**Background**

Warehouse integrators buy vehicles from our catalogue to bring storage racks to picking stations. They need an under-rack lifting AGV: a low driverless vehicle that drives under a rack, lifts it and carries it away. People walk in the same aisles.

**Goals**

- Carry a rack of 600 kg. Its mass centre is up to 0.9 m above the floor when carried, and up to 50 mm off the middle.
- Lift every rack's feet at least 25 mm clear, within 4 s.
- Turn on the spot under the carried rack while the rack keeps its heading. Also turn the rack by 90 degrees within 4 s.
- Drive at 1.8 m/s empty and 1.2 m/s laden.
- Run 8 h on a charge, and dock to charge without help.

**Constraints**

- Racks are 1,000 mm square on four corner posts, with 850 mm clear between posts. Their undersides stand 270 to 280 mm above the floor.
- Codes lie on the floor and at the middle of each rack's underside. Both must be readable from under the rack.
- The turning circle is at most 1,100 mm.
- Floors are dry and dusty, with ramps of 3 degrees and steps of 5 mm.
- Mass is at most 170 kg, for the customers' workshop cranes.
- The supply is 48 V, to suit our chargers.
- ISO 3691-4 applies. A stopped vehicle must be movable by hand.
- The battery must come out with the lifting top in place, even if the lift is stuck low.
- We build 1,000 a year. It is a middle-priced product: cost matters, but downtime matters more.
- We have sheet-metal, welding, machining and assembly shops. Regular suppliers provide castings, forgings, extrusions, plastics, rubber, gears, electronics and coatings.

# The design

**What a tall 600 kg rack asks**

The rack weighs 600 × 9.81 = 5.9 kN. With about 47 kg of moving lift parts, the lift must raise 6.35 kN. I plan on 750 kg in all, so a 3 degree ramp pulls back with 750 × 9.81 × sin 3° = 385 N. Rolling drag at 1.5 % adds 110 N, and a start at 0.6 m/s² adds 450 N. The tyres must therefore pass 0.95 kN.

The rack also leans on the lift. An offset of 50 mm gives 294 N m. A side slope of 3 degrees adds about 230 N m, with the mass 0.75 m above the raised guides. I size for 1,050 N m, which leaves 1.1 m/s² for curves.

**Turning between the posts, and keeping grip**

Two driven wheels in the middle turn the vehicle about its own centre. The bumper corners then sweep a 952 mm circle. With a fixed axle at the rear casters' place, 315 mm back, the nose alone would sweep over 1,500 mm.

Sprung drive wheels between four casters are the usual answer, but their tyre load doesn't grow with the rack. At a friction of 0.6 they would need 0.95 / 0.6 = 1.6 kN of tyre load. The empty vehicle weighs only about 1.5 kN, so the springs would lift it off its casters.

Instead, each drive unit sits on a rocker with a rear caster at its tail. The frame rests on two front casters and the two rocker pivots, 180 mm behind the middle. Each pivot carries 725 × 9.81 × 315/495 / 2 = 2.3 kN. Of this, 135/315 reaches the tyre. With the drive's own weight that is about 1.05 kN per tyre, so the pair grips with about 1.26 kN.

A 750 W servo and a 12:1 reducer give 26 N m rated and 72 N m peak per wheel. The start on the ramp needs 0.95 kN × 77.5 mm / 2 = 37 N m, and steady climbing 19 N m. The reducer's bearings take 5 kN. The rocker is milled from 35 mm 6061 plate and swings 2.4 degrees each way, until a steel pin meets its hole in the frame.

**Seventeen millimetres under the lowest rack**

The lowered top stands at 253 mm, and 60 mm of stroke takes it to 313 mm. The middle belongs to two code cameras, one looking up and one down, so a single central screw is out. A scissor is flat, but it has no guides of its own. With its two sides 200 mm apart, the lean of 1,050 N m puts 5.3 kN up and down on them. That is more than the 3.2 kN that each carries, so one side's rollers would lift.

Two 25 × 10 ball screws, 72 mm ahead of and behind the middle, keep the rack's centre between them. Steel gears hold them in step. The 400 W servo with 20:1 could push 1.27 × 20 × 0.83 × 0.88 × 2π / 0.01 = 11.7 kN; a current limit sets 9 kN. No belt lies between brake and load. The brake holds 1.3 × 20 = 26 N m at the screws, against 10 N m from the load.

Four long roller blocks take the lean. Shared equally, that is about 265 N m each, against 990 N m rated. The tower's cheeks and the carriage's side plates are 6061, milled so that each pair's front rail and block lie against a shoulder. The rear ones float until they are screwed down.

The lifting plate is also 6061, 10 mm thick and 15 mm in the middle. That is about 5.4 litres, or 15 kg. A steel plate of the same stiffness would be 0.7 times as thick and weigh 15 kg more, most of the 20 kg left to the mass limit.

**Turning the vehicle but not the rack**

A bought slewing ring with a 170 mm bore leaves the upper camera its view. A 1 m square rack has an inertia of about 100 kg m². Turning it 90 degrees in 4 s needs 0.39 rad/s², or 39 N m, plus 15 N m for an off-centre rack on a ramp and the ring's friction. A second 400 W servo through 150:1 gives 160 N m. Its case-hardened pinion loads the gearbox with 2.2 kN at peak, against 3 kN allowed.

**A floor full of holes**

Casters, wheels, lift nuts and a camera's view all need openings in the floor plate, so it can't be stiff alone. It is 6 mm S355, with 5 mm spars and bulkheads standing on it. They are laser-cut with tongues that find slots in the floor, which suits 1,000 welded frames a year. The pivot blocks are reamed in line after welding, because welding moves them.

**Skins, bumpers and tyres**

At this volume moulds pay for the ABS covers, nose panel and wheel arches. Thermoforming has cheaper tools but can't form the nose panel's bosses and hinge cradles. Mouldings need draft and an even wall, here mostly 2.5 to 3 mm. The rear controls stand on the frame behind windows, so the rear cover carries no wire.

EPDM bumpers press on a switch that runs round both corners. They stand out 19 mm, which makes them a last guard at a crawl. TPU tyres are moulded onto aluminium rims.

**Eight hours, and a stop that holds**

The 48 V, 32 Ah pack gives about 1,380 Wh. Electronics at 92 W and driving at 74 W on average would last 8.3 h; both loads are estimates.

A safety lidar looks ahead below the lifting plate. Its controller first ramps the motors down, then cuts their torque, so the brakes close at rest. From 1.5 m/s at 1.2 m/s² that takes 1.5² / 2.4 = 0.94 m. Stop buttons and bumpers cut the torque at once through two relay chains.

A button releases the wheel brakes, so that a stopped vehicle can be pushed. It needs 24 V, and a flat battery would leave the brakes locked. So a socket behind the nose's flap, beside the USB socket, takes a portable 24 V pack. This feeds only the release and the two wheel drives with their brakes, 2 × 0.6 + 0.2 = 1.4 A.

Cables run in clipped lanes along the spars. The wheel motors' leads hang in free loops. The turntable's three leads flex as one bundle between two clamps, at a radius of 100 mm or more. Nothing electric turns with the plate, so no slip ring is needed.

**Building it, and getting the battery out**

The frame is welded and coated first. Rockers and lift are built on the bench. The rockers slide in from the sides, servo drives and computer are screwed to the floor, and the lift is lowered onto dowels. Control board, battery, wheels, nose, front cover and plate follow, and the rear cover slides on last.

For the battery, the rear cover, strap and contact plate come off. The pack is 170 mm high, or 174 mm with its pegs, and must pass over the rear band at 65 mm. Its front edge starts under the lowered plate's thick middle, at 236 mm, which leaves 1 mm. Once it has moved 60 mm back it is under the plate's rim, at 241 mm, and can be raised until the pegs clear the band, with 2 mm left.

**Check against the brief**

- Payload of 600 kg: met by calculation in the lift's motor and guides and in the wheel drives. The slewing ring, the lift's bearings and the welded frame are to be load-tested.
- Racks: entry is met, the 25 mm lift isn't shown. The top passes 17 mm under the lowest one. The highest rises 33 mm; bending and lean may take 8 mm of that, which is to be worked out for plate, guides and frame, and tested under load. Over the cover screws' heads the vehicle is 655 mm wide, against 850 mm between posts.
- Lift time: met, 60 / 25 = 2.4 s plus ramps, against 4 s.
- Turning: met, with a 952 mm circle against 1,100 mm allowed and 1,202 mm between the posts' inner corners. The 90 degree turn is met by calculation; ring friction is to be tested.
- Speed: met, π × 0.155 × 3,000 / 12 / 60 = 2.0 m/s empty against 1.8 m/s, and a set 1.5 m/s laden against 1.2 m/s.
- Codes: both views are clear; reading is to be tested.
- Ramps: starting uphill is met by calculation when driving forward. Backing uphill and braking downhill shift a tall rack's load off the tyres, so both are to be tested, and the laden speed there set by test. Even before that shift, braking downhill at 1.2 m/s² needs 750 × 1.2 + 385 − 110 = 1.18 kN of the 1.26 kN grip, so a gentler stop and a longer lidar field must be worked out.
- Steps of 5 mm: missed from rest. The front casters carry 2.6 kN and need 2.6 × 0.575 = 1.5 kN, more than the tyres grip. Crossing at 0.3 m/s or more is to be tested with a tall rack, which the jolt could tip, and the laden speed over steps set by that test. After a stop at a step the control backs off 150 mm, twice the 0.3² / 1.2 = 0.075 m that a start at 0.6 m/s² needs, and takes it at that speed; if the test fails, larger caster wheels are needed, with more room to swivel.
- Running 8 h, docking and dust: to be tested. The 8.3 h leave almost nothing for an ageing pack; its capacity late in life must be worked out, and a larger pack fitted if that falls short.
- Mass: met on paper. The pieces add up to about 150 kg, which is under 170 kg; it must be weighed.
- 48 V supply: met in voltage, as battery, motors and drives are all rated for it; the chargers' end voltage is to be matched to the LiFePO4 pack.
- ISO 3691-4: missed at the rear; the rest is to be assessed and tested. The rear is the weak spot, as only the bumper guards it. The wheel brakes give 2 × 3.2 × 12 / 0.0775 = 1.0 kN, so a laden stop from 0.3 m/s in reverse takes about 34 mm, against the bumper's 19 mm, and the rack overhangs the bumper by 30 mm. A second safety lidar must watch the rear; its place near the battery has to be worked out, and its 4 W leave 8.1 h of running.
- Moving by hand: met on paper, with a portable 24 V pack even when the battery is flat. On the level a laden vehicle then takes 110 N plus the drives' own drag, which is to be tried. Lift and turntable have no release, so a raised rack moves with the vehicle.
- Battery removal: not shown, with only 1 to 2 mm to spare. A lift resting on its stops sits 1 mm lower and takes up the first of these, so the rear band must be made lower; then to be tried.
- Price: not costed.
- Downtime: not shown; the lives of wearing parts and the times to change them are to be worked out.

One hazard stays open. The tyres slip before a centred rack can tip the frame backward, but a rack 50 mm aft tips at about 1.9 m/s². The drives' acceleration limit guards that case. Their forward torque is also capped at 40 N m per wheel, which gives at most 2 × 40 / 0.0775 / 750 = 1.4 m/s² and still starts on the ramp. Both are only settings, so before release the safety controller must watch them, or the pivots must move further back.

**An unwatched rear and a rack that can tip**

The model that follows has no rear lidar yet. That holds up its release, and so do the other changes and the tests listed above, first of all the tests with a tall rack on ramps and steps.

design.py (build123d, millimetres) builds the pieces and their assembly, and ends with product, the parts list, where each made piece names the folder of its shop programs. Part 1 of 5:

FILE: design.py
"""Under-rack lifting AGV for 600 kg: x forward, y left, z up, origin on the floor between the drive wheels."""

from collections import namedtuple
from functools import cache
from math import acos, asin, atan2, cos, degrees, dist, pi, radians, sin, sqrt, tan

from build123d import *


# ---------------------------------------------------------------- body outline
HALF_WIDTH = 325
NOSE_R, NOSE_CENTRE = 485, -34  # each end is bowed about a point behind the middle
CORNER_R, CORNER_X, FACET_ANGLE = 40, 275, 30
BAND_Z, SEAM_Z, DECK_Z, TOP_Z = 22, 65, 165, 221
WALL, DRAFT = 3, 2
ROOT_R, SHUT_OFF = 1.5, 3  # inside corners of the mouldings, and the lean of edges at which a mould's halves shut
EDGE_BREAK = 0.4  # on the cut edges of floor and lifting plate
TUMBLE_Z, TUMBLE = 140, 12  # above this height the sides curve in, by so much at the top
EDGE_R = 5
BEVEL_Z, BEVEL_ANGLE = 150, 22
REAR_BEVEL_Z, REAR_BEVEL_IN, REAR_BEVEL_ANGLE = 177, 6.5, 20
TOWER = [(142, 257), (284, 90)]  # corners of the raised centre, on the deck
TOWER_R, TOWER_DRAFT = 40, 4
HUMP_AT, HUMP_R, HUMP_BLEND = (-22, 106), 124, 20
COVER_GAP, COVER_LAP = 3, 6
SHAFT_GAP = 3  # between the covers and the gear shroud, too narrow for a finger
SIDE_SCREW_X, SIDE_SCREW_PITCH, SIDE_SCREW_Z = 176, 30, 75
TAB_SCREW_Z, EARTH_Z = 50, 35
TAB_T = 5
WELL_X, WELL_Y, WELL_D, WELL_DEPTH = 406, 127, 28, 12
BAY_ANGLE, BAY_R, BAY_WIDTH, BAY_Z = 24, 454, 96, 132  # windows of the rear cover, in front of the control panels
BAY_BUTTONS, BAY_SCREEN = [(-19, 60), (19, 22), (19, 60), (-19, 22)], [(0, 42)]

# ---------------------------------------------------------------- nose
PANEL_HALF, PANEL_TOP_HALF, PANEL_GAP, PANEL_BACK, RECESS_WALL = 275, 269, 0.4, 340, 2.5
RECESS_Y, RECESS_Z, RECESS_R = (181, 240), 116, 477
BUTTON_Y, BUTTON_Z, BUTTON_HOLE = 220, 134, 22.5  # IEC 60947-5-1 mounting hole
LENS_Y, LENS_Z, LENS_BACK_R, LENS_FLANGE = (166, 266), (82, 105), 482, 2
NICHE_HALF, NICHE_TOP, NICHE_X, NICHE_BACK = 51, 100, 444.5, 440.3
FLAP_HALF, FLAP_LENGTH, FLAP_PIVOT, FLAP_AXLE, FLAP_BEVEL = 47, 23, (442, 96), 3, (3, 1.2)
FLAP_OPEN, MAGNET, MAGNET_AT, SCOOP_HALF, SCOOP_X = 54, (5, 3), (25, -17), 14, 441.8  # the flap's catch and finger scoop
PORT_SCREW_Y, PORT_Z, PORT_BOSS, USB_Z, PACK_Y = 61, 85, 4, 77, -25  # a portable 24 V pack plugs in beside the USB socket
LIDAR_X, LIDAR_SIDE, LIDAR_Z, LIDAR_BOLTS = 400, 56, 135, 30
LIDAR_BASE, LIDAR_WINDOW, LIDAR_CAP, LIDAR_SCREWS, LIDAR_LAMPS = 36, 28, 9, 41, 14
BUMPER_X, BUMPER_Z, BUMPER_OUT, BUMPER_R = 268, (34, 51), 19, 110
SLOT_X, SLOT_Z = 264, (32, 53)
SWITCH_X, SWITCH_H, SWITCH_CABLE_Y, SWITCH_HOLE, BUMPER_WALL = 308, 8, 95, 8, 4  # the switch runs round both corners
# A steel strip inside the bumper clamps the beads of both lips to the rail, and its foot stands between band and kick strip
BUMPER_LIP, BEAD_H, BEAD_T, BEAD_SQUEEZE, STRIP_H, STRIP_TAIL, STRIP_ANGLES = 2.5, 3, 2, 0.4, 11.5, 50, (4.5, 14, 22.5, 33)

# ---------------------------------------------------------------- welded frame
FLOOR_Z, FLOOR_T = 27, 6  # top face and thickness
BAND_T, WELD_GAP, WEB_T = 3, 0.1, 5
RAIL_X, RAIL_TOP = 255, 62
SPAR_Y, SPAR_TOP, SPAR_WINDOW, SPAR_SLOT = 227.5, 175, (58, 140), (186, 54)
BULKHEAD_X, BULKHEAD_HALF, BULKHEAD_TOP = 240, 280, 95
SPAR_TONGUES, BULKHEAD_TONGUES, TONGUE = (-160, 130), (-100, 100), (30, 4)
CASTER_X, CASTER_Y, CASTER_WELLS = 315, 195, (132, 138)  # front and rear wells; the rear casters rock
CASTER_HEIGHT, CASTER_WHEEL, CASTER_TRAIL, CASTER_BOLTS, CASTER_PLATE_T, CASTER_TREAD = 100, 75, 24, 60, 8, (4, 22)
BRIDGE_INSIDE, BRIDGE_LENGTH = 136, 110
PIVOT_BLOCK, PIVOT_BLOCK_T, GUSSET_X, GUSSET_TOE = 40, 25, -140, 112  # the block reaches from the rear bulkhead to the gusset
CONTACT_X, CONTACT_Z, CONTACT_SIZE, CONTACT_BOLTS = -420, 85, (80, 30), 66
CONTACT_T, CONTACT_FEET, CONTACT_FOOT_H = 10, 102, 15
BULKHEAD_EYE_Z, BULKHEAD_EYE_D = 52, 20  # way of the antennas' leads
CONTROL_R, CONTROL_HALF, CONTROL_LEG, CONTROL_Z = 448, 55, 36, (100, 128, 215)  # rear control panels
FORK_HALF, FORK_SLOT, FORK_Z, FORK_GAP = 24, 16, (117, 146), 0.5  # behind the nose's button and socket

# ---------------------------------------------------------------- drive units; widths count outward from the middle
WHEEL_D, AXLE_Z = 155, 77.5
TREAD = (279, 321)
SIPES, SIPE = 36, (1, 1.5, 14)  # deep, wide and long, in both shoulders; straight across
RIM_D, RIM_WEB, RIM_FACE = 139, (306, 314), 322
RIM_HOLLOW, RIM_RECESS, RIM_PILOT, WHEEL_BOLTS = 122, 84, 40, 56
DISC_D, DISC_T, DISC_BOLTS, DISC_HOLES = 150, 3, 106, 44
ARCH_IN, ARCH_OUT, ARCH_GAP, ARCH_BEVEL = 86, 113, 1, 14
ARCH_WALL, ARCH_DEPTH, GUARD_R, GUARD_DEPTH, ARCH_SCREW = 2.5, 25, 89, 46, (121, 16)
# Each carrier rocks between its drive wheel and a rear caster, and the frame stands on the front casters and the pivots. These lie so far back that the tyres,
# which carry 29 % of the laden weight, slip before a centred 600 kg rack, its mass 0.9 m up, can tip the frame (2.5 m/s2; at rest, 210 off centre).
PIVOT, PIVOT_D, PIVOT_SHANK, PIVOT_PLAY, PIVOT_HEAD, PIVOT_WASHER, END_PLAY = (-180, 95), 30, 25, 0.05, (42, 4.5), (36, 5), 0.2
CARRIER_IN, CARRIER_T, CARRIER_HALF, CARRIER_TOP, CARRIER_BELLY = 236, 35, 48, 135, 67
STOP_AT, STOP_D, STOP_LENGTH, STOP_HOLE = (-90, 108), 16, 50, 23.5  # the carrier's pin ends its swing in a hole of the spar
CASTER_SEAT_HALF, CASTER_SEAT_T, SEAT_SCREW_PITCH = 40, 12, 28
Bush = namedtuple("Bush", "bore d length flange flange_t")  # ISO 3547, flanged
PIVOT_BUSH, IDLER_BUSH = Bush(PIVOT_D, 34, 16, 42, 2), Bush(16, 18, 12, 24, 1)
REDUCER_PILOT, REDUCER_BOLTS, REDUCER_IN, DRIVE_RATIO = 80, 104, 200, 12
Servo = namedtuple("Servo", "side length pilot bolts screw shaft reach")
SERVO_750 = Servo(80, 140, 70, 90, 5, 19, 35)  # 80 frame
SERVO_400 = Servo(60, 120, 50, 70, 4, 14, 30)  # 60 frame
SERVO_SOCKETS, SOCKET_H = (50, 75), 12
Gearbox = namedtuple("Gearbox", "ratio side pilot bolts screw shaft key key_length drop")  # right-angle planetary; drop: from its face to the motor's axis
LIFT_GEARBOX, TURN_GEARBOX = Gearbox(10, 60, 50, 70, 5, 14, 5, 22, 70), Gearbox(25, 80, 60, 80, 6, 20, 6, 25, 100)
GEARBOX_NECK = 72  # from the output's axis to the motor's face
Spur = namedtuple("Spur", "module teeth backlash hub_d hub face bore key recess")

# ---------------------------------------------------------------- lift
# Two ball screws, geared together, stand ahead of and behind the load's axis. The front rails and blocks lie against a milled shoulder; the rear ones float until they are screwed down.
# The rack's roll moment, 1050 N m at worst, goes through the side plates into four long roller blocks of 990 N m each, and by the rails' screws into two cross webs.
STROKE, OVERRUN = 60, 1
SCREW_D, SCREW_LEAD, JOURNAL_D, SCREW_KEY = 25, 10, 20, 14
NUT_Z, NUT_D, NUT_LENGTH, NUT_FLANGE, NUT_BOLTS, NUT_WELL = 26, 40, 50, 10, 51, 72  # DIN 69051 form B
NUT_FLANGE_D, NUT_TURN = 62, -22.5  # so turned, its grease nipple looks through the right cheek when the lift is up
YOKE_T, YOKE_ARM, YOKE_HUB = 25, 40, 76
CHEEK_Y, PLATE_T, CHEEK_END, CHEEK_TAIL, SEAT_DEPTH, SEAT_PLAY = 42, 12, 237, 62, 3, 0.6
CHEEK_RELIEF = 3  # chamfer at both ends of a cheek's foot, over the bulkheads' 4 mm fillet welds
CROSS_GAP, CROSS_SCREWS = 3, (65, 125)
LIFT_DECK_Z, LIFT_DECK_T, LIFT_DECK_X = 152, 10, (-128, 224)
GUIDE_X, GUIDE_Z, GUIDE_LENGTH, GUIDE_HOLES, GUIDE_POST = (-126, 126), 28, 175, (22, 52, 82, 112, 142), 32
BLOCK_Z = 86
RAIL_WIDTH, RAIL_HEIGHT, RAIL_ROOM = 23, 23.6, 2.5  # size 25 roller rail; lowered, the carriage plate passes over its tip
BLOCK_WIDTH, BLOCK_LENGTH, BLOCK_BODY, BLOCK_HEIGHT, BLOCK_BOLTS, BLOCK_PORT = 48, 114, 81, 40, (35, 50), (49, 31)
SIDE_X, SIDE_T, SIDE_EAR, PORTAL_HALF, PORTAL_TOP = (-152, 157), 20, (99, 50), 51, 152
CHEEK_FEET, DECK_SCREWS, SIDE_SCREWS = (-222, -106, 106, 222), (-34, 34, 205), (-140, -100, -62, 62, 100, 140)
FOOT_DOWEL_X, DECK_DOWEL_X = 200, -20
BEARING_D, BEARING_W = 47, 14  # 7204
HOUSING_D, HOUSING_FLANGE, HOUSING_FLANGE_T, HOUSING_LIP, HOUSING_BOLTS, CAP_T = 60, 88, 6, 3, 73, 4
SCREW_GEAR = Spur(2, 48, 0.1, 30, 5, 15, JOURNAL_D, 6, (78, 6))
IDLER = SCREW_GEAR._replace(teeth=24, hub_d=26, hub=10, bore=IDLER_BUSH.d, key=None, recess=None)
LIFT_PINION = IDLER._replace(bore=LIFT_GEARBOX.shaft, key=LIFT_GEARBOX.key)
IDLER_SHANK, IDLER_PRESS, IDLER_HEAD = 14, 0.03, 2
GEAR_WALL, GEAR_ROOM, GEAR_COVER_H, GEAR_NOSE, GEAR_DOME = 1.5, 2, 29, 30.5, (30, 5)  # the cover over the lift's gears, packed with grease
GEAR_EARS, GEAR_EAR_T, GEAR_PORT, PORT_INSERT = [(-14, 37), (182, 39)], 2, (166, 0), (7, 6)  # the nipple feeds the pinion's mesh
LIMIT_X, LIMIT_Y, LIMIT_Z, LIMIT_STAND = 170, 94, (53, 107), 24
CAMERA_BOLTS, CAMERA_POST, CAMERA_NOTCH, CAMERA_OPENING, SENSOR_LENGTH, SENSOR_GAP = 68, 30, (8, 137), (52, 68), 50, 1
FLOOR_WINDOW = (62, 78, 2)
KEY_SEAT, KEYWAY_DEPTH = {5: 3, 6: 3.5}, {5: 2.3, 6: 2.8}  # DIN 6885

# ---------------------------------------------------------------- turntable
CARRIAGE_Z, CARRIAGE_HALF, CARRIAGE_TAIL = 193, 130, (-228, 44)
RING_BORE, RING_RACE, RING_INNER_BOLTS, RING_H, RING_STEP = 170, 244, 200, 26, 5
RING_OUTER_BOLTS = 270
DOWEL_HOLE, DOWEL_SLOT = 6.03, (8, 6.05)  # the inner ring's dowels stand in a hole and a slot of the carriage plate
RING_TEETH, PINION = 126, Spur(2.5, 21, 0.3, 34, 12, 22, TURN_GEARBOX.shaft, TURN_GEARBOX.key, (30, 6))
HOME_R, HOME_ANGLE = 138, 120
SHROUD_X, SHROUD_R, SHROUD_BORE, SHROUD_H, SHROUD_DRAFT = 76, 166, 296, 29, 0.75
TABLE_T, MAT_T, TYPE_PLATE_T, HOLE_D, PLUG_D = 10, 2, 1, 150, 22
TABLE_PAD, TABLE_PAD_X, TABLE_PAD_R = 5, 80, 220  # the plate is thicker below, where it bends most
TABLE_END, TABLE_CORNER, TABLE_SIDE, TABLE_R = 420, (345, 252), (268, 300), 30
POCKET_X, POCKET_SIZE, POCKET_DEPTH, POCKET_R = -312, (72, 100), 6, 3  # corner radius
EYE_X, EYE_Y = 221, 180
LINER_DEPTH, LINER_T, LINER_BOLTS, LINER_FLANGE, WINDOW_D = 12, 2, 184, 198, 70

# ---------------------------------------------------------------- electrics
BATTERY_X, BATTERY, BATTERY_PEG = -332, (170, 220, 170), 4  # with its pegs it passes between the rear band and the lowered plate
Hat = namedtuple("Hat", "length inside height foot t")  # top-hat bracket; height to the underside of its top
STRAP, STRAP_PAD = Hat(40, BATTERY[1] + 2, BATTERY[2] + 2, 13, 2), 3  # the foam is squeezed by a third
TRAY = Hat(112, 194, 40, 18, 2)
LIDAR_STAND = Hat(48, 110, LIDAR_Z - FLOOR_Z - 3, 26, 3)
TRAY_X, ANTENNA_AT = 308, (-35, 86)
BOARD, BOARD_T, BOARD_BOLTS, STANDOFF_H = (100, 156), 1.6, (90, 146), 8
BOARD_SOCKETS = {  # x and y on the board; those at y = 68 and -68 lie along its short sides
    "right wheel": (-41, -54), "lift": (-41, -35), "lower limit": (-41, -20), "upper limit": (-41, -8), "computer": (-41, 8), "turntable": (-41, 30), "left wheel": (-41, 50), "safety": (-19, 40),
    "home": (-26, 68), "power button": (-12, 68), "sounder": (1, 68), "release": (12, 68), "rear stop": (26, 68),
    "contactor": (-31, -68), "precharge": (-19, -68), "battery": (-8, -68), "rear bumper": (5, -68), "screen": (19, -68), "supply": (33, -68),
    "front stop": (41, 54), "left light": (41, 39), "front bumper": (41, 24), "pack": (41, 2), "lidar": (41, -20), "right light": (41, -39)}
WHEEL_DRIVE_AT, OUTER_DRIVE_AT, DRIVE_BOLTS, DRIVE_H = (100, 162), (177, 266), 112, 44
SAFETY_AT, SAFETY_SOCKET = (-100, 162), (0, 30, 52)
DRIVE_PORTS = {"motor": (0, -12), "encoder": (9, -37), "control": (12, 18), "supply": (16, 42)}  # the last is a pair, in and out
COMPUTER_AT, CONVERTER_AT, BOX_BOLTS = (188, 165), (-185, -294), 98
BUS_AT, PRECHARGE_AT, CONTACTOR_AT, FUSE_AT, SMALL_BOLTS = (-200, -90), (-95, -170), (-200, -170), (-200, -128), 56
LANE_Z, CLIP_Z, CLIP_REACH, OUTER_CLIPS = 152, 165, 47, (-150, 60)  # the drives' supply runs inside the spars, the rest outside
INNER_CLIPS = {-1: (-120, 35), 1: (-120, -40)}  # right and left
CLAMP_WIDTH, CLAMP_BAND, CLAMP_TAB, CLAMP_POST, LEAD_POST = 12, 1.5, 2, 35, 100  # rubber-lined clamps, DIN 3016, on spacers
LOOP_D, LOOP_X = 14, (-107, 72)  # the turntable's three cables flex as one bundle between a clamp on the carriage and one on the spar, level at half stroke
LEAD_D, LEAD_CLAMP_AT, PAIR_CLAMP_AT = 5, (24, 51), (56, 125.5)  # the upper camera's lead is clamped on the deck, and both cameras' outside the portal
COVER_POST_SIDE, PANEL_BOSS_Z = 12, (85, 128)

# ---------------------------------------------------------------- sizes that follow
SIDE_SKIN = HALF_WIDTH - BAND_T
FRAME_INSET = BAND_T + WELD_GAP
WELL_Z = DECK_Z - WELL_DEPTH
COVER_POST_TOP = WELL_Z - WALL
SPAR_IN, SPAR_OUT = SPAR_Y - WEB_T / 2, SPAR_Y + WEB_T / 2
CARRIER_OUT = CARRIER_IN + CARRIER_T
CARRIER_TAIL = CASTER_HEIGHT + CASTER_SEAT_T
PIVOT_SHOULDER = CARRIER_IN - PIVOT_BUSH.flange_t
PIVOT_BLOCK_IN = SPAR_IN - PIVOT_BLOCK_T
ROCK = degrees(2 * asin((STOP_HOLE - STOP_D) / 4 / dist(STOP_AT, PIVOT)))
YOKE_Z = NUT_Z + NUT_FLANGE
SIDE_Z = YOKE_Z + YOKE_T
CHEEK_OUT = CHEEK_Y + PLATE_T
SEAT_T = PLATE_T - SEAT_DEPTH
GUIDE_Y = CHEEK_Y + SEAT_T
SIDE_Y = GUIDE_Y + BLOCK_HEIGHT - SEAT_DEPTH
SIDE_OUT = SIDE_Y + SIDE_T
LIFT_DECK_TOP = LIFT_DECK_Z + LIFT_DECK_T
HOUSING_TOP = LIFT_DECK_TOP + HOUSING_FLANGE_T
BEARING_Z = HOUSING_TOP - 2 * BEARING_W
GEAR_TOP = HOUSING_TOP + SCREW_GEAR.hub + SCREW_GEAR.face
IDLER_Z = GEAR_TOP - IDLER.face - IDLER.hub
LOCK_NUT_Z = GEAR_TOP - SCREW_GEAR.recess[1]
SCREW_X = IDLER.module * (SCREW_GEAR.teeth + IDLER.teeth) / 2
LIFT_GEAR_X = 2 * SCREW_X + IDLER.module * (IDLER.teeth + LIFT_PINION.teeth) / 2
RING_Z = CARRIAGE_Z + PLATE_T
SKIRT_H = RING_Z + STROKE + OVERRUN - (TOP_Z - WALL)  # the shroud's rim never leaves the covers
TABLE_Z = RING_Z + RING_STEP + RING_H
TABLE_TOP = TABLE_PAD + TABLE_T
PINION_X, PINION_Z = -PINION.module * (RING_TEETH + PINION.teeth) / 2, RING_Z + RING_STEP - PINION.hub
TRAY_TOP = FLOOR_Z + TRAY.height + TRAY.t
BOARD_Z = FLOOR_Z + TRAY.height + STANDOFF_H
BUTTON_ANGLE = degrees(asin(BUTTON_Y / RECESS_R))
LENS_ANGLE = degrees(asin(sum(LENS_Y) / 2 / LENS_BACK_R))
SWITCH_ANGLE = degrees(asin(SWITCH_CABLE_Y / NOSE_R))
BUMPER_MID = sum(BUMPER_Z) / 2
STRIP_INSET = FRAME_INSET - BEAD_T - BAND_T
BRIDGE_X = BULKHEAD_X + WEB_T + BRIDGE_LENGTH / 2

# ---------------------------------------------------------------- holes
PITCH = {3: 0.5, 4: 0.7, 5: 0.8, 6: 1, 8: 1.25}
CLEARANCE = {3: 3.4, 4: 4.5, 5: 5.5, 6: 6.6, 8: 9}
CAP_HEAD = {3: 5.5, 4: 7, 5: 8.5, 6: 10, 8: 13}
COUNTERBORE = {5: (10, 5.5), 6: (11, 7), 8: (14, 9)}
COUNTERSINK = 2.24  # ISO 10642 head, times the thread

# face: a plane that looks out of the metal. size: the screw's thread, or the diameter of a plain or reamed hole.
# kind: plain, short (plain and blind), reamed, clear, sunk (countersunk), bored (counterbored), tapped (through), fine (the same, pitch 1) or blind (tapped so deep).
Holes = namedtuple("Holes", "kind size depth face places")


def top(z):
    return Plane.XY.offset(z)


def under(z):
    """Looks down; places on it are (x, -y)."""
    return Plane((0, 0, z), x_dir=(1, 0, 0), z_dir=(0, 0, -1))


def edge(y, way, z):
    """The edge of a flat piece at y, looking along way; places on it are (x, 0)."""
    return Plane((0, y, z), x_dir=(1, 0, 0), z_dir=(0, way, 0))


def polar(r, angle, about=(0, 0)):
    return about[0] + r * cos(radians(angle)), about[1] + r * sin(radians(angle))


def circle(d, count, start=0, about=(0, 0)):
    return [polar(d / 2, start + 360 * k / count, about) for k in range(count)]


def grid(dx, dy, about=(0, 0)):
    """The corners of a rectangle, or a pair if one side is 0."""
    return sorted({(about[0] + i * dx / 2, about[1] + j * dy / 2) for i in (-1, 1) for j in (-1, 1)})


def radial(angle, r, z):
    """A plane that looks out of the bowed end, with its y up."""
    return Plane((*polar(r, angle, (NOSE_CENTRE, 0)), z), x_dir=(*polar(1, angle + 90), 0), z_dir=(*polar(1, angle), 0))


def hat_feet(hat, pitch=0):
    return grid(pitch, hat.inside + 2 * hat.t + 2 * hat.foot - 12)


FRONT_CASTERS, REAR_CASTERS = (grid(0, 2 * CASTER_Y, (x, 0)) for x in (CASTER_X, -CASTER_X))
CASTERS = FRONT_CASTERS + REAR_CASTERS
WHEEL_DRIVES, OUTER_DRIVES = (grid(0, 2 * y, (x, 0)) for x, y in (WHEEL_DRIVE_AT, OUTER_DRIVE_AT))
WELLS = grid(0, 2 * WELL_Y, (WELL_X, 0))
SIDE_PAIR = grid(SIDE_SCREW_PITCH, 0)
BALL_SCREWS, IDLERS = grid(2 * SCREW_X, 0), [(0, 0), (2 * SCREW_X, 0)]
REDUCER_SCREWS = circle(REDUCER_BOLTS, 4, 45)
HOME_AT = polar(HOME_R, HOME_ANGLE)
RING_DOWELS = grid(0, RING_INNER_BOLTS)
TABLE_DOWELS = circle(RING_OUTER_BOLTS, 2, 22.5)
EYES = grid(2 * EYE_X, 2 * EYE_Y)
CHEEK_MID, SIDE_MID = CHEEK_Y + PLATE_T / 2, SIDE_Y + SIDE_T / 2
BAYS = [Plane(radial(s * BAY_ANGLE, BAY_R, BAY_Z).location * Rot(-SHUT_OFF, 0, 0)) for s in (1, -1)]
FLANKS = [Plane.XZ.offset(HALF_WIDTH), Plane((0, HALF_WIDTH, 0), x_dir=(1, 0, 0), z_dir=(0, 1, 0))]


def shifted(places, x, y=0):
    return [(u + x, v + y) for u, v in places]


def handed(holes):
    """The same holes in the piece's mirror image."""
    return holes._replace(places=[(-u, v) for u, v in holes.places])


def flank_holes(kind, size, places):
    """The same holes in the right and the left side."""
    return [Holes(kind, size, 2 * WALL, face, [(x, z * face.y_dir.Z) for x, z in places]) for face in FLANKS]


FLOOR_HOLES = dict(
    cheeks=Holes("sunk", 6, FLOOR_T, under(0), [(x, s * CHEEK_MID) for x in CHEEK_FEET for s in (-1, 1)]),
    dowels=Holes("reamed", 5.98, FLOOR_T, top(FLOOR_T), [(s * FOOT_DOWEL_X, s * CHEEK_MID) for s in (-1, 1)]),
    cover_posts=Holes("sunk", 5, FLOOR_T, under(0), WELLS),
    drives=Holes("tapped", 4, FLOOR_T, top(FLOOR_T), [p for at in (*WHEEL_DRIVES, SAFETY_AT) for p in grid(0, DRIVE_BOLTS, at)] + [p for at in OUTER_DRIVES for p in grid(DRIVE_BOLTS, 0, at)]),
    boxes=Holes("tapped", 4, FLOOR_T, top(FLOOR_T), grid(0, BOX_BOLTS, COMPUTER_AT) + grid(BOX_BOLTS, 0, CONVERTER_AT)),
    power=Holes("tapped", 4, FLOOR_T, top(FLOOR_T), [p for at in (BUS_AT, PRECHARGE_AT, CONTACTOR_AT, FUSE_AT) for p in grid(SMALL_BOLTS, 0, at)]),
    contacts=Holes("tapped", 5, FLOOR_T, top(FLOOR_T), grid(0, CONTACT_FEET, (CONTACT_X - CONTACT_T / 2, 0))),
    arches=Holes("tapped", 4, FLOOR_T, top(FLOOR_T), grid(2 * ARCH_SCREW[0], 2 * (HALF_WIDTH - ARCH_SCREW[1]))),
    brackets=Holes("tapped", 5, FLOOR_T, top(FLOOR_T), shifted(hat_feet(TRAY, 80), TRAY_X) + shifted(hat_feet(LIDAR_STAND, 26), LIDAR_X) + shifted(hat_feet(STRAP, 20), BATTERY_X)),
    lead_post=Holes("tapped", 4, FLOOR_T, top(FLOOR_T), [PAIR_CLAMP_AT]),
    pegs=Holes("plain", 10.5, FLOOR_T, top(FLOOR_T), grid(0, 150, (BATTERY_X, 0))))
SPAR_HOLES = Holes("tapped", 4, WEB_T, top(WEB_T), [(x, CLIP_Z) for x in sorted({*OUTER_CLIPS, *INNER_CLIPS[-1], *INNER_CLIPS[1], LOOP_X[1]})])
PIVOT_BORE = Holes("reamed", PIVOT_SHANK, PIVOT_BLOCK_T, top(PIVOT_BLOCK_T), [(0, 0)])
STRIP_THREADS, BUMPER_HOLES = ([Holes(kind, 4, BAND_T, radial(s * angle, NOSE_R - inset, BUMPER_MID), [(0, 0)]) for angle in STRIP_ANGLES for s in (-1, 1)] for kind, inset in (("tapped", STRIP_INSET), ("clear", FRAME_INSET)))
STRIP_EYE = Holes("plain", 5, BAND_T, radial(SWITCH_ANGLE, NOSE_R - STRIP_INSET, BUMPER_MID), [(0, 0)])
BAND_HOLES = flank_holes("tapped", 3, shifted(SIDE_PAIR, SIDE_SCREW_X, TAB_SCREW_Z))
EARTH_HOLES = flank_holes("tapped", 4, [(SIDE_SCREW_X, EARTH_Z)])
COVER_HOLES = flank_holes("clear", 5, shifted(SIDE_PAIR, SIDE_SCREW_X, SIDE_SCREW_Z))
BUTTON_HOLES, SCREEN_HOLES = (Holes("plain", BUTTON_HOLE, FLOOR_T, top(FLOOR_T), shifted(places, 0, BAY_Z)) for places in (BAY_BUTTONS, BAY_SCREEN))
PANEL_HOLES = [Holes("plain", BUTTON_HOLE, 2 * WALL, radial(s * BUTTON_ANGLE, RECESS_R, BUTTON_Z), [(0, 0)]) for s in (1, -1)]
ARCH_HOLES = Holes("clear", 4, WALL, edge(FLOOR_Z + WALL - AXLE_Z, 1, -ARCH_SCREW[1]), grid(2 * ARCH_SCREW[0], 0))
TAB_HOLES = dict(
    cover=Holes("tapped", 5, TAB_T, top(TAB_T), shifted(SIDE_PAIR, 0, SIDE_SCREW_Z)),
    band=Holes("clear", 3, TAB_T, under(0), shifted(SIDE_PAIR, 0, -TAB_SCREW_Z)))
CASTER_HOLES = Holes("plain", 10.5, WEB_T, top(CASTER_HEIGHT - FLOOR_Z + WEB_T), grid(CASTER_BOLTS, CASTER_BOLTS, (CASTER_X - BRIDGE_X, 0)))  # for DIN 929 M8 weld nuts
CONTACT_HOLES = dict(
    block=Holes("tapped", 4, CONTACT_T, top(CONTACT_T), grid(CONTACT_BOLTS, 0, (0, CONTACT_Z))),
    feet=Holes("clear", 5, CONTACT_FOOT_H, edge(FLOOR_Z + CONTACT_FOOT_H, 1, CONTACT_T / 2), grid(CONTACT_FEET, 0)))
RIM_HOLES = dict(
    bolts=Holes("clear", 6, RIM_WEB[1] - RIM_WEB[0], top(RIM_WEB[1] - TREAD[0]), circle(WHEEL_BOLTS, 6)),
    dowel=Holes("plain", 6.2, RIM_WEB[1] - RIM_WEB[0], top(RIM_WEB[1] - TREAD[0]), circle(WHEEL_BOLTS, 1, 90)),
    disc=Holes("blind", 3, 8, top(RIM_FACE - TREAD[0]), circle(DISC_BOLTS, 12)))
DISC_SCREW_HOLES = Holes("sunk", 3, DISC_T, top(DISC_T), circle(DISC_BOLTS, 12))
CARRIER_HOLES = dict(
    reducer=Holes("clear", 8, CARRIER_T, top(CARRIER_T), shifted(REDUCER_SCREWS, 0, AXLE_Z)),
    stop=Holes("reamed", STOP_D - 0.03, CARRIER_T, top(CARRIER_T), [STOP_AT]),
    seat=Holes("clear", 8, CARRIER_TOP - CARRIER_TAIL, edge(CARRIER_TOP, 1, CARRIER_T / 2), [(k * SEAT_SCREW_PITCH - CASTER_X, 0) for k in (-1, 0, 1)]))
CARRIER_BORES = [((0, AXLE_Z), REDUCER_PILOT), (PIVOT, PIVOT_BUSH.d)]
CASTER_SEAT_HOLES = Holes("tapped", 8, CASTER_SEAT_T, top(CASTER_SEAT_T), grid(CASTER_BOLTS, CASTER_BOLTS) + [(k * SEAT_SCREW_PITCH, CASTER_Y - CARRIER_IN - CARRIER_T / 2) for k in (-1, 0, 1)])
CHEEK_HOLES = dict(
    guides=Holes("clear", 6, SEAT_T, top(SEAT_T), [(x, GUIDE_Z + z) for x in GUIDE_X for z in GUIDE_HOLES[:-1]]),
    guide_tips=Holes("tapped", 6, SEAT_T, top(SEAT_T), [(x, GUIDE_Z + GUIDE_HOLES[-1]) for x in GUIDE_X]),
    web=Holes("sunk", 6, SEAT_T, top(SEAT_T), [(x, z) for x in GUIDE_X for z in CROSS_SCREWS]),
    feet=Holes("blind", 6, 16, edge(FLOOR_Z, -1, PLATE_T / 2), [(x, 0) for x in CHEEK_FEET]),
    foot_dowels=Holes("short", 6.2, 12, edge(FLOOR_Z, -1, PLATE_T / 2), grid(2 * FOOT_DOWEL_X, 0)),
    deck=Holes("blind", 6, 16, edge(LIFT_DECK_Z, 1, PLATE_T / 2), [(x, 0) for x in DECK_SCREWS]),
    deck_dowel=Holes("short", 6.1, 8, edge(LIFT_DECK_Z, 1, PLATE_T / 2), [(DECK_DOWEL_X, 0)]))
LIMIT_HOLES = Holes("fine", 8, WEB_T, top(WEB_T), [(0, z) for z in LIMIT_Z])
CROSS_HOLES = [Holes("blind", 6, 18, edge(way * CHEEK_Y, way, PLATE_T / 2), [(z, 0) for z in CROSS_SCREWS] + [(GUIDE_Z + z, 0) for z in GUIDE_HOLES[:-1]]) for way in (-1, 1)]
SIDE_HOLES = dict(
    blocks=Holes("bored", 6, SIDE_T - SEAT_DEPTH, under(0), [p for x in GUIDE_X for p in grid(*BLOCK_BOLTS, (x, -BLOCK_Z))]),
    yoke=Holes("blind", 8, 21, edge(SIDE_Z, -1, SIDE_T / 2), [p for at in BALL_SCREWS for p in grid(YOKE_ARM / 2, 0, at)]),
    carriage=Holes("blind", 8, 20, edge(CARRIAGE_Z, 1, SIDE_T / 2), [(x, 0) for x in SIDE_SCREWS]),
    loop=Holes("tapped", 4, SIDE_T - SEAT_DEPTH, under(0), [(LOOP_X[0], STROKE / 2 - CLIP_Z)]))
NUT_ANGLES = [s * angle for s in (1, -1) for angle in (45, 90, 135)]
YOKE_HOLES = dict(
    sides=Holes("bored", 8, YOKE_T, under(0), grid(YOKE_ARM / 2, 2 * SIDE_MID)),
    nut=Holes("blind", 6, 13, under(0), [polar(NUT_BOLTS / 2, angle - NUT_TURN) for angle in NUT_ANGLES]))
GEAR_COVER_HOLES = Holes("clear", 4, GEAR_EAR_T, top(GEAR_EAR_T), [(x, s * y) for x, y in GEAR_EARS for s in (-1, 1)])
LIFT_DECK_HOLES = dict(
    cheeks=Holes("clear", 6, LIFT_DECK_T, top(LIFT_DECK_T), [(x, s * CHEEK_MID) for x in DECK_SCREWS for s in (-1, 1)]),
    gearbox=Holes("clear", 5, LIFT_DECK_T, top(LIFT_DECK_T), circle(LIFT_GEARBOX.bolts, 4, 45, (LIFT_GEAR_X, 0))),
    housings=Holes("tapped", 5, LIFT_DECK_T, top(LIFT_DECK_T), [p for at in BALL_SCREWS for p in circle(HOUSING_BOLTS, 4, 45, at)]),
    cameras=Holes("tapped", 4, LIFT_DECK_T, top(LIFT_DECK_T), circle(CAMERA_BOLTS, 4)),
    cover=Holes("tapped", 4, LIFT_DECK_T, top(LIFT_DECK_T), [*GEAR_COVER_HOLES.places, LEAD_CLAMP_AT]),
    dowels=Holes("reamed", 5.98, LIFT_DECK_T, top(LIFT_DECK_T), grid(0, 2 * CHEEK_MID, (DECK_DOWEL_X, 0))))
LIFT_DECK_BORES = {HOUSING_D: BALL_SCREWS, LIFT_GEARBOX.pilot: [(LIFT_GEAR_X, 0)], IDLER_SHANK: IDLERS}
HOUSING_HOLES = Holes("clear", 5, HOUSING_FLANGE_T, top(HOUSING_FLANGE_T), circle(HOUSING_BOLTS, 4, 45))
CAP_HOLES = Holes("sunk", 5, CAP_T, top(CAP_T), circle(HOUSING_BOLTS, 4, 45))
SHROUD_HOLES = Holes("sunk", 4, WALL, top(WALL), grid(240, 228))
CARRIAGE_HOLES = dict(
    sides=Holes("sunk", 8, PLATE_T, top(PLATE_T), [(x, s * SIDE_MID) for x in SIDE_SCREWS for s in (-1, 1)]),
    gearbox=Holes("bored", 6, PLATE_T, top(PLATE_T), circle(TURN_GEARBOX.bolts, 4, 45, (PINION_X, 0))),
    ring=Holes("tapped", 8, PLATE_T, top(PLATE_T), circle(RING_INNER_BOLTS, 8, 22.5)),
    shroud=Holes("tapped", 4, PLATE_T, top(PLATE_T), SHROUD_HOLES.places),
    home=Holes("fine", 8, PLATE_T, top(PLATE_T), [HOME_AT]),
    dowel=Holes("reamed", DOWEL_HOLE, PLATE_T, top(PLATE_T), RING_DOWELS[:1]))
RING_HOLES = Holes("clear", 8, RING_H - 8, top(RING_H - 8), circle(RING_INNER_BOLTS, 8, 22.5))
TABLE_HOLES = dict(
    ring=Holes("sunk", 8, TABLE_TOP, top(TABLE_TOP), circle(RING_OUTER_BOLTS, 8)),
    dowels=Holes("plain", 6.2, TABLE_TOP, top(TABLE_TOP), TABLE_DOWELS),
    eyes=Holes("tapped", 8, TABLE_T, top(TABLE_TOP), EYES))  # for lifting eyes
PLUGS = TABLE_HOLES["ring"].places + EYES
LINER_HOLES = Holes("clear", 4, LINER_T, top(LINER_T), circle(LINER_BOLTS, 3, 60))
STRAP_HOLES = dict(feet=Holes("clear", 5, STRAP.t, top(STRAP.t), hat_feet(STRAP, 20)))
TRAY_HOLES = dict(
    feet=Holes("clear", 5, TRAY.t, top(TRAY.t), hat_feet(TRAY, 80)),
    standoffs=Holes("plain", 4.2, TRAY.t, top(TRAY.height + TRAY.t), grid(*BOARD_BOLTS)),
    antennas=Holes("plain", 6.5, TRAY.t, top(TRAY.height + TRAY.t), grid(0, 2 * ANTENNA_AT[1], (ANTENNA_AT[0], 0))))
STAND_HOLES = dict(
    feet=Holes("clear", 5, LIDAR_STAND.t, top(LIDAR_STAND.t), hat_feet(LIDAR_STAND, 26)),
    lidar=Holes("clear", 3, LIDAR_STAND.t, under(LIDAR_STAND.height), grid(LIDAR_BOLTS, LIDAR_BOLTS)))
BOARD_HOLES = Holes("plain", 3.2, BOARD_T, top(BOARD_T), grid(*BOARD_BOLTS))


def drill_depth(holes):
    """How deep the tap drill of a blind hole goes."""
    return holes.depth + 3 * PITCH[holes.size]


def drill(*tables):
    """Cuts the holes into the part that is being built."""
    for holes in tables:
        kind, size, depth, face, places = holes
        d = CLEARANCE[size] if kind in ("clear", "sunk", "bored") else size
        with Locations(*[face.location * Pos(*place) for place in places]):
            Cylinder(d / 2, depth, align=HANGING, mode=Mode.SUBTRACT)
            if kind == "blind":
                Cylinder((size - PITCH[size]) / 2, drill_depth(holes), align=HANGING, mode=Mode.SUBTRACT)
            if kind == "short":
                with Locations((0, 0, -depth)):
                    Cone(0, d / 2, 0.3 * d, align=HANGING, mode=Mode.SUBTRACT)
            if kind == "sunk":
                Cone(0, COUNTERSINK * size / 2, COUNTERSINK * size / 2, align=HANGING, mode=Mode.SUBTRACT)
            if kind == "bored":
                Cylinder(COUNTERBORE[size][0] / 2, COUNTERBORE[size][1], align=HANGING, mode=Mode.SUBTRACT)


def seats(place, holes):
    """Where the screws of these holes bear, with the piece at place."""
    sunk = COUNTERBORE[holes.size][1] if holes.kind == "bored" else 0
    return [place * holes.face.location * Pos(*at, -sunk) for at in holes.places]


STANDING = (Align.CENTER, Align.CENTER, Align.MIN)
HANGING = (Align.CENTER, Align.CENTER, Align.MAX)


def rod(d, z0, z1, places=((0, 0),), mode=Mode.ADD):
    with Locations(*[(x, y, z0) for x, y in places]):
        Cylinder(d / 2, z1 - z0, align=STANDING, mode=mode)


def block(xs, ys, zs, mode=Mode.ADD):
    with Locations((min(xs), min(ys), min(zs))):
        Box(abs(xs[1] - xs[0]), abs(ys[1] - ys[0]), abs(zs[1] - zs[0]), align=Align.MIN, mode=mode)


def both(half):
    return -half, half


def outline(points, plane=Plane.XY):
    """A closed outline through points (u, v) or (u, v, corner radius)."""
    with BuildSketch(plane) as sketch:
        with BuildLine():
            Polyline(*[p[:2] for p in points], close=True)
        make_face()
        for u, v, r in [p for p in points if len(p) == 3]:
            fillet(sketch.sketch_local.vertices().sort_by_distance((u, v, 0))[0], r)
    return sketch.sketch


def mirrored(points):
    """The right half of an outline and its mirror image about u = 0."""
    return points + [(-p[0], *p[1:]) for p in reversed(points)]


def pane(us, vs, r, plane=Plane.XY):
    """A rectangle with round corners."""
    return outline([(us[0], vs[0], r), (us[1], vs[0], r), (us[1], vs[1], r), (us[0], vs[1], r)], plane)


def stadium(x, r, plane=Plane.XY):
    """Half circles about -x and x, and their tangents."""
    with BuildSketch(plane) as sketch:
        SlotCenterToCenter(2 * x, 2 * r)
    return sketch.sketch


def turned(profile, mode=Mode.ADD):
    """Revolves a profile of (diameter, z) about z."""
    revolve(outline([(p[0] / 2, *p[1:]) for p in profile], Plane.XZ), Axis.Z, mode=mode)


# ================================================================ skin
def corner_centres():
    """Centres of the two rounds at a corner, and the bearing at which the bowed end begins."""
    first = (CORNER_X, HALF_WIDTH - CORNER_R)
    dx, dy = first[0] - NOSE_CENTRE, first[1]
    along = dx * cos(radians(FACET_ANGLE)) - dy * sin(radians(FACET_ANGLE))
    facet = -along + sqrt(along**2 - dx**2 - dy**2 + (NOSE_R - CORNER_R) ** 2)
    second = polar(facet, -FACET_ANGLE, first)
    return first, second, degrees(atan2(second[1], second[0] - NOSE_CENTRE))


def plan(inset, z, start=-40, wider=0):
    """The front half of the body from above, drawn in by inset; wider runs the corner facets further out."""
    first, second, bearing = corner_centres()
    first, r, facing = polar(-wider, -FACET_ANGLE, first), CORNER_R - inset, 90 - FACET_ANGLE
    side = [(start, first[1] + r), polar(r, 90, first), polar(r, facing, first), polar(r, facing, second), polar(r, bearing, second)]
    with BuildSketch(top(z)) as sketch:
        with BuildLine():
            for s in (1, -1):
                a, b, c, d, e = [(x, s * y) for x, y in side]
                Line(a, b)
                RadiusArc(b, c, s * r)
                Line(c, d)
                RadiusArc(d, e, s * r)
            RadiusArc(side[-1], e, NOSE_R - inset)
            Line(side[0], a)
        make_face()
    return sketch.sketch


def lean(z):
    """How far the drafted sides stand in at height z."""
    return (z - SEAM_Z) * tan(radians(DRAFT))


@cache
def skin(wall):
    """The flowing side wall of both covers, wall inside the painted face, and running out at top and bottom."""
    with BuildPart() as part:
        heights = range(SEAM_Z - 12, TOP_Z + 13, 12)
        curl = [max(z - TUMBLE_Z, 0) / (TOP_Z - TUMBLE_Z) for z in heights]
        loft([plan(wall + lean(z) + TUMBLE * c**2, z, start=-40 - wall) for z, c in zip(heights, curl)])
    return part.part


def bevel(inset, z, angle, height, wider):
    """A solid up to height whose bowed end leans in by angle, and stands inset at z."""
    low = SEAM_Z - 15
    with BuildPart() as part:
        foot = plan(inset - (z - low) * tan(radians(angle)), low, start=-130, wider=wider)
        extrude(Face(foot.face().outer_wire()), amount=height - low, taper=angle)
    return part.part


def add_flares():
    """The raised rim round the top of each wheel arch."""
    for flank in FLANKS:
        with Locations(flank.location * Pos(0, AXLE_Z * flank.y_dir.Z, -6.5)):
            Cone(ARCH_OUT + 7, ARCH_OUT + 2, 6, align=HANGING)


def notch_foot(u, z):
    """Where the side of a notch, leaning out from (u, z), has run out below the covers' edge."""
    low = SEAM_Z - 5
    return u + (z - low) * tan(radians(SHUT_OFF)), low


def arch_notch(y):
    r = ARCH_OUT + ARCH_GAP
    x, z = polar(r, SHUT_OFF, (0, AXLE_Z))
    with BuildSketch(Plane.XZ.offset(-y)) as sketch:
        with BuildLine():
            Polyline(*mirrored([(x, z), notch_foot(x, z)]))
            ThreePointArc((x, z), (0, AXLE_Z + r), (-x, z))
        make_face()
    return sketch.sketch


def contact_notch():
    """For the charging contacts"""
    corner = CONTACT_SIZE[0] / 2 + 1, CONTACT_Z + CONTACT_SIZE[1] / 2 + 1
    return outline(mirrored([notch_foot(*corner), (*corner, 3)]), Plane.YZ.offset(NOSE_R + NOSE_CENTRE))


def add_openings():
    """Wheel arches, carriage shaft and seats of the cover tabs: what both covers leave free."""
    for s in (-1, 1):
        extrude(arch_notch(s * HALF_WIDTH), amount=30, both=True)
        seat = [(s * 300, SEAM_Z - 5), (s * (SIDE_SKIN + 0.25), SEAM_Z - 5), (s * SIDE_SKIN, SIDE_SCREW_Z + 10), (s * 300, SIDE_SCREW_Z + 10)]
        extrude(outline(seat, Plane.YZ.offset(ARCH_IN)), amount=SIDE_SCREW_X + 27 - ARCH_IN, dir=(1, 0, 0))
    extrude(stadium(SHROUD_X, SHROUD_R + SHAFT_GAP, top(TOP_Z)), amount=10, both=True)


@cache
def rear_form(wall):
    """The rear cover as a solid, seen as if it were at the front."""
    with BuildPart() as part:
        add(skin(wall))
        add(bevel(wall + REAR_BEVEL_IN, REAR_BEVEL_Z, REAR_BEVEL_ANGLE, TOP_Z - wall, 60), mode=Mode.INTERSECT)
        fillet([e for e in part.edges().group_by(Axis.Z)[-1] if e.center().X > 0], EDGE_R - wall)
        for bay in BAYS:
            half = BAY_WIDTH / 2 + wall
            extrude(outline(mirrored([(half, -wall, 8 + wall), (half + 4, 130)]), bay), amount=60, dir=bay.z_dir, mode=Mode.SUBTRACT)
            mouth = [e for e in part.edges(Select.NEW) if bay.to_local_coords(e.center()).Z > 1]
            fillet(mouth, ROOT_R + WALL - wall)
    return part.part

@cache
def rear_cover_solids():
    """The outside of the rear cover, and all that is hollowed out of it."""
    with BuildPart() as outside:
        add(rear_form(0))
        add_flares()
        split(bisect_by=top(SEAM_Z), keep=Keep.TOP)
        split(bisect_by=Plane.YZ.offset(COVER_GAP / 2), keep=Keep.TOP)
        with BuildPart() as lap:  # the lip under the front cover
            add(rear_form(WALL / 2 + 0.1))
            block((-COVER_LAP, 2 * COVER_GAP), both(400), (AXLE_Z + 100, 300), Mode.INTERSECT)
    with BuildPart() as hollow:
        add(rear_form(WALL))
        add_openings()
        extrude(contact_notch(), amount=20, both=True)
    return outside.part, hollow.part


def make_rear_cover():
    outside, hollow = rear_cover_solids()
    with BuildPart() as part:
        add(outside)
        add(hollow, mode=Mode.SUBTRACT)
        drill(*COVER_HOLES)
    return part.part


@cache
def front_form(wall):
    """The front cover as a solid: low deck with bevelled nose, raised centre and a hump over each wheel."""
    deck, crown = DECK_Z - wall, TOP_Z - wall
    with BuildPart() as raised:
        add(bevel(wall / cos(radians(BEVEL_ANGLE)) + lean(BEVEL_Z), BEVEL_Z, BEVEL_ANGLE, deck, 40))
        with BuildSketch(top(DECK_Z - 10)) as foot:
            add(outline([(-60, TOWER[0][1]), *[(x, y, TOWER_R) for x, y in TOWER], *[(x, -y, TOWER_R) for x, y in reversed(TOWER)], (-60, -TOWER[0][1])]))
            offset(amount=10 * tan(radians(TOWER_DRAFT)) - wall)
        extrude(foot.sketch, amount=crown - DECK_Z + 10, dir=(0, 0, 1), taper=TOWER_DRAFT)
        fillet(raised.edges(Select.NEW), ROOT_R + wall)
        with BuildPart() as humps:
            r, foot = HUMP_R - wall, TOWER[0][1] - wall
            side = [(HALF_WIDTH + 10, 0), (HALF_WIDTH + 10, r), (foot + 6, r, HUMP_BLEND + wall), (foot - 12, r + 22)]
            revolve(outline(mirrored(side), Plane((HUMP_AT[0], 0, HUMP_AT[1]), x_dir=(0, 1, 0), z_dir=(1, 0, 0))), Axis((HUMP_AT[0], 0, HUMP_AT[1]), (0, 1, 0)), 100)
            split(bisect_by=top(crown), keep=Keep.BOTTOM)
            split(bisect_by=top(deck - 2), keep=Keep.TOP)
    with BuildPart() as part:
        add(skin(wall))
        add(raised.part, mode=Mode.INTERSECT)
        upper = [e for e in part.edges() if e.center().Z > deck - 0.1 and e.center().X > HUMP_AT[0] + 1 and e.bounding_box().min.Z > deck - 0.1]
        rim = [e for e in upper if abs(e.center().Y) > 300 or e.center().X > TOWER[1][0] + 5]
        if wall:
            chamfer(rim, 1)
        else:
            fillet(rim, EDGE_R)
        fillet([e for e in part.edges() if e.center().Z > crown - 0.1 and e.center().X > 60], EDGE_R - wall)
    return part.part


def panel_outline(gap, x):
    return outline(mirrored([(PANEL_HALF + gap + 0.4, SEAM_Z - 5), (PANEL_TOP_HALF + gap, BEVEL_Z + gap, 6)]), Plane.YZ.offset(x))


def screw_well():
    """A well of the deck, from its floor up: its hollow, and the cup round it."""
    under_deck = WELL_DEPTH - WALL
    with BuildPart() as hollow:
        turned([(0, 0), (WELL_D - 4, 0, ROOT_R), (WELL_D + 4, 2 * WELL_DEPTH), (0, 2 * WELL_DEPTH)])
    with BuildPart() as cup:
        turned([(0, -WALL), (WELL_D, -WALL, ROOT_R + WALL), (WELL_D + 4, under_deck, ROOT_R), (WELL_D + 8, under_deck), (WELL_D + 8, WELL_DEPTH), (0, WELL_DEPTH)])
    return hollow.part, cup.part


def panel_notch():
    """What the front cover leaves free for the nose panel."""
    with BuildPart() as part:
        extrude(panel_outline(PANEL_GAP, PANEL_BACK), amount=180, dir=(1, 0, 0))
        rod(2 * (NOSE_R - 10), 0, DECK_Z, [(NOSE_CENTRE, 0)], Mode.SUBTRACT)
    return part.part


@cache
def front_cover_solids():
    """The outside of the front cover, and all that is hollowed out of it."""
    (well, cup), wells = screw_well(), [(x, y, WELL_Z) for x, y in WELLS]
    with BuildPart() as outside:
        add(front_form(0))
        add_flares()
        split(bisect_by=top(SEAM_Z), keep=Keep.TOP)
        split(bisect_by=Plane.YZ.offset(COVER_GAP / 2), keep=Keep.TOP)
        with Locations(*wells):
            add(well, mode=Mode.SUBTRACT)
    with BuildPart() as hollow:
        add(front_form(WALL))
        with Locations(*wells):
            add(cup, mode=Mode.SUBTRACT)
        rod(CLEARANCE[5], COVER_POST_TOP - 1, DECK_Z, WELLS)
        with BuildPart() as rebate:  # for the rear cover's lip
            add(rear_form(WALL / 2 - 0.1))
            block((-10, COVER_LAP + 1), both(400), (AXLE_Z + 100, 300), Mode.INTERSECT)
        add_openings()
        extrude(pane((LIDAR_X - LIDAR_SIDE / 2 - 1, LIDAR_X + LIDAR_SIDE / 2 + 1), both(LIDAR_SIDE / 2 + 1), 4, top(DECK_Z)), amount=5, both=True)
        add(panel_notch())
    return outside.part, hollow.part


def make_front_cover():
    outside, hollow = front_cover_solids()
    with BuildPart() as part:
        add(outside)
        add(hollow, mode=Mode.SUBTRACT)
        drill(*COVER_HOLES)
    return part.part


def nose_cone(inset):
    """The bowed and drafted nose, inset behind its face."""
    with BuildPart() as part:
        with Locations((NOSE_CENTRE, 0)):
            Cone(NOSE_R - inset - lean(0), NOSE_R - inset - lean(TOP_Z), TOP_Z, align=STANDING, rotation=(0, 0, 180))
    return part.part


def prong(ys, zs, r, xs, flare):
    """A block along x with round corners, whose sides lean out by flare degrees toward +x."""
    grow = (xs[1] - xs[0]) * tan(radians(flare))
    with BuildPart() as part:
        loft([pane(ys, zs, r, Plane.YZ.offset(xs[0])), pane((ys[0] - grow, ys[1] + grow), (zs[0] - grow, zs[1] + grow), max(r + grow, 0.5), Plane.YZ.offset(xs[1]))], ruled=True)
    return part.part


def button_recess(side, wall):
    """The flat-bottomed recess of the socket or the stop button; with wall, its back."""
    ys = sorted((side * (RECESS_Y[0] - wall), side * (RECESS_Y[1] + wall)))
    with BuildPart() as part:
        add(prong(ys, (RECESS_Z - wall, TOP_Z), 6 + wall, (372, 420), 2))
        split(bisect_by=radial(side * BUTTON_ANGLE, RECESS_R - wall, 0), keep=Keep.TOP)
    return part.part


def nose_recesses():
    """What is sunk into the panel's face and runs out through its edges: both button recesses, the flap's niche and its finger scoop."""
    return [button_recess(-1, 0), button_recess(1, 0), prong(both(NICHE_HALF), (0, NICHE_TOP), 2, (NICHE_X, NICHE_X + 8), 35),
            prong(both(SCOOP_HALF), (0, FLAP_PIVOT[1] - FLAP_LENGTH + 2), 2, (SCOOP_X, NICHE_X + 0.5), 45)]


def niche_back():
    """The thick wall behind the flap's niche."""
    return prong(both(NICHE_HALF + 3), (0, NICHE_TOP + 3), 3, (NICHE_BACK, NICHE_BACK + 9), 20)


@cache
def nose_panel_solids():
    """The nose panel as a solid that reaches back to its parting, and all that is hollowed out of it."""
    with BuildPart() as outside:
        add(nose_cone(0))
        extrude(panel_outline(0, PANEL_BACK), amount=130, dir=(1, 0, 0), mode=Mode.INTERSECT)
        inner, outer, rise = NOSE_R - 152, NOSE_R + 8, tan(radians(1))  # draft on the upper and the lower edge
        wedge = [(inner, SEAM_Z - 140 * rise), (outer, SEAM_Z + 20 * rise), (outer, BEVEL_Z - 20 * rise), (inner, BEVEL_Z + 140 * rise)]
        revolve(outline(wedge, Plane((NOSE_CENTRE, 0, 0), x_dir=(0, -1, 0), z_dir=(-1, 0, 0))), Axis((NOSE_CENTRE, 0, 0), (0, 0, 1)), 180, mode=Mode.INTERSECT)
        for recess in nose_recesses():
            add(recess, mode=Mode.SUBTRACT)
    with BuildPart() as hollow:
        add(nose_cone(WALL))
        for side in (-1, 1):
            add(button_recess(side, RECESS_WALL), mode=Mode.SUBTRACT)
        with Locations(*[Plane.YZ.offset(WELL_X + COVER_POST_SIDE / 2).location * Pos(y, z) for _, y in WELLS for z in PANEL_BOSS_Z]):  # bosses for the cover posts
            Cone(3.5, 3.9, 22, align=STANDING, mode=Mode.SUBTRACT)
            Cone(1.45, 1.25, 17, align=STANDING)
        add(niche_back(), mode=Mode.SUBTRACT)
        with Locations(*[Plane.YZ.offset(NICHE_BACK - PORT_BOSS).location * Pos(*at) for at in grid(2 * PORT_SCREW_Y, 0, (0, PORT_Z))]):
            Cone(3, 3.2, 10, align=STANDING, mode=Mode.SUBTRACT)
            Cone(1.2, 1.1, 8.5, align=STANDING)
        for side in (-1, 1):
            add(prong(sorted(side * y for y in LENS_Y), LENS_Z, 2.5, (360, 425), -0.5))
        flap_z = FLAP_PIVOT[1] - FLAP_LENGTH - 0.5, FLAP_PIVOT[1] + FLAP_AXLE / 2 + 2
        block((NICHE_BACK - 5, NICHE_X + 1), both(FLAP_HALF + 0.5), flap_z)
        with BuildSketch(Plane.XZ) as cradle:  # the flap's axles drop in from behind
            with Locations((FLAP_PIVOT[0] - 3, FLAP_PIVOT[1])):
                SlotCenterToCenter(6, FLAP_AXLE + 0.3)
        extrude(cradle.sketch, amount=FLAP_HALF + 3.3, both=True)
    return outside.part, hollow.part


def make_nose_panel():
    outside, hollow = nose_panel_solids()
    with BuildPart() as part:
        add(outside)
        add(hollow, mode=Mode.SUBTRACT)
        drill(*PANEL_HOLES)
    return part.part


@cache
def lens_solids():
    """The left lens and the pocket of its light strip."""
    with BuildPart() as outside:
        add(nose_cone(-0.3))
        add(prong((LENS_Y[0] + 0.2, LENS_Y[1] - 0.2), (LENS_Z[0] + 0.2, LENS_Z[1] - 0.2), 2.5, (360, 425), -0.5), mode=Mode.INTERSECT)
        with BuildPart() as flange:
            add(nose_cone(WALL + 0.05))
            add(prong((LENS_Y[0] - 4, LENS_Y[1] + 2), (LENS_Z[0] - 4, LENS_Z[1] + 4), 4, (350, 425), -0.5), mode=Mode.INTERSECT)
        with BuildPart(mode=Mode.SUBTRACT) as groove:
            middle = sum(LENS_Z) / 2
            rod(2 * NOSE_R + 10, middle - 0.4, middle + 0.4, [(NOSE_CENTRE, 0)])
            rod(2 * (NOSE_R - lean(middle) - 0.1), middle - 1, middle + 1, [(NOSE_CENTRE, 0)], Mode.SUBTRACT)
    with BuildPart() as hollow:
        rod(2 * LENS_BACK_R, SEAM_Z, DECK_Z, [(NOSE_CENTRE, 0)])
        add(prong((LENS_Y[0] + 2.5, LENS_Y[1] - 2.5), (LENS_Z[0] + 2.5, LENS_Z[1] - 2.5), 1.5, (360, 425), -0.5), mode=Mode.INTERSECT)
        add(nose_cone(WALL + LENS_FLANGE))
    return outside.part, hollow.part


def make_left_lens():
    outside, hollow = lens_solids()
    with BuildPart() as part:
        add(outside)
        add(hollow, mode=Mode.SUBTRACT)
    return part.part


def make_right_lens():
    with BuildPart() as part:
        add(mirror(make_left_lens(), Plane.XZ, mode=Mode.PRIVATE))
    return part.part


@cache
def flap_solids():
    """The flap about its pivot, and its hollow back."""
    r, (wide, deep), crest, foot = FLAP_AXLE / 2, FLAP_BEVEL, (7, -2.5), (2.5, -FLAP_LENGTH - 1)
    shield = mirrored([(FLAP_HALF - 5, -FLAP_LENGTH, 7), (FLAP_HALF, -6), (FLAP_HALF, r)])
    face = Plane((crest[0], 0, crest[1]), x_dir=(0, 1, 0), z_dir=(crest[1] - foot[1], 0, foot[0] - crest[0]))

    def border(inset):
        """The bevel round the sides and the foot of the face, where it is inset from the flap's edge."""
        return outline(mirrored([(FLAP_HALF - 5 - inset, inset - FLAP_LENGTH - crest[1], 9 - inset), (FLAP_HALF + 3 - inset, 12)]), face.offset((inset / wide - 1) * deep))

    with BuildPart() as outside:
        extrude(outline(shield, Plane.YZ), amount=9, dir=(1, 0, 0), taper=1)
        extrude(outline([(0, 4), crest, foot, (0, foot[1])], Plane.XZ), amount=FLAP_HALF + 1, both=True, mode=Mode.INTERSECT)
        loft([border(-7 * wide), border(1.5 * wide)], ruled=True, mode=Mode.INTERSECT)
        with Locations(Plane.XZ):
            Cylinder(r, 2 * (FLAP_HALF + 3))
    with BuildPart() as hollow:
        extrude(outline([(-1, -2.5), (4.4, -2.8), (2.2, -12.5), (-1, -12.8)], Plane.XZ), amount=FLAP_HALF - 5, both=True)
        with Locations(Plane.YZ.offset(NICHE_BACK - FLAP_PIVOT[0]).location * Pos(*MAGNET_AT)):
            Cylinder(MAGNET[0] / 2 + 0.05, MAGNET[1], align=STANDING)
    return outside.part, hollow.part


def make_flap():
    outside, hollow = flap_solids()
    with BuildPart() as part:
        add(outside)
        add(hollow, mode=Mode.SUBTRACT)
    return part.part


def below_arch():
    """The room under the arch's two ends, which stop level with the band."""
    low = BAND_Z - AXLE_Z
    section = [(-2 * ARCH_OUT, 0), (low, 0), (low + GUARD_DEPTH * tan(radians(SHUT_OFF)), -GUARD_DEPTH), (-2 * ARCH_OUT, -GUARD_DEPTH)]
    with BuildPart() as part:
        extrude(outline(section, Plane.YZ), amount=2 * ARCH_OUT, both=True)
    return part.part
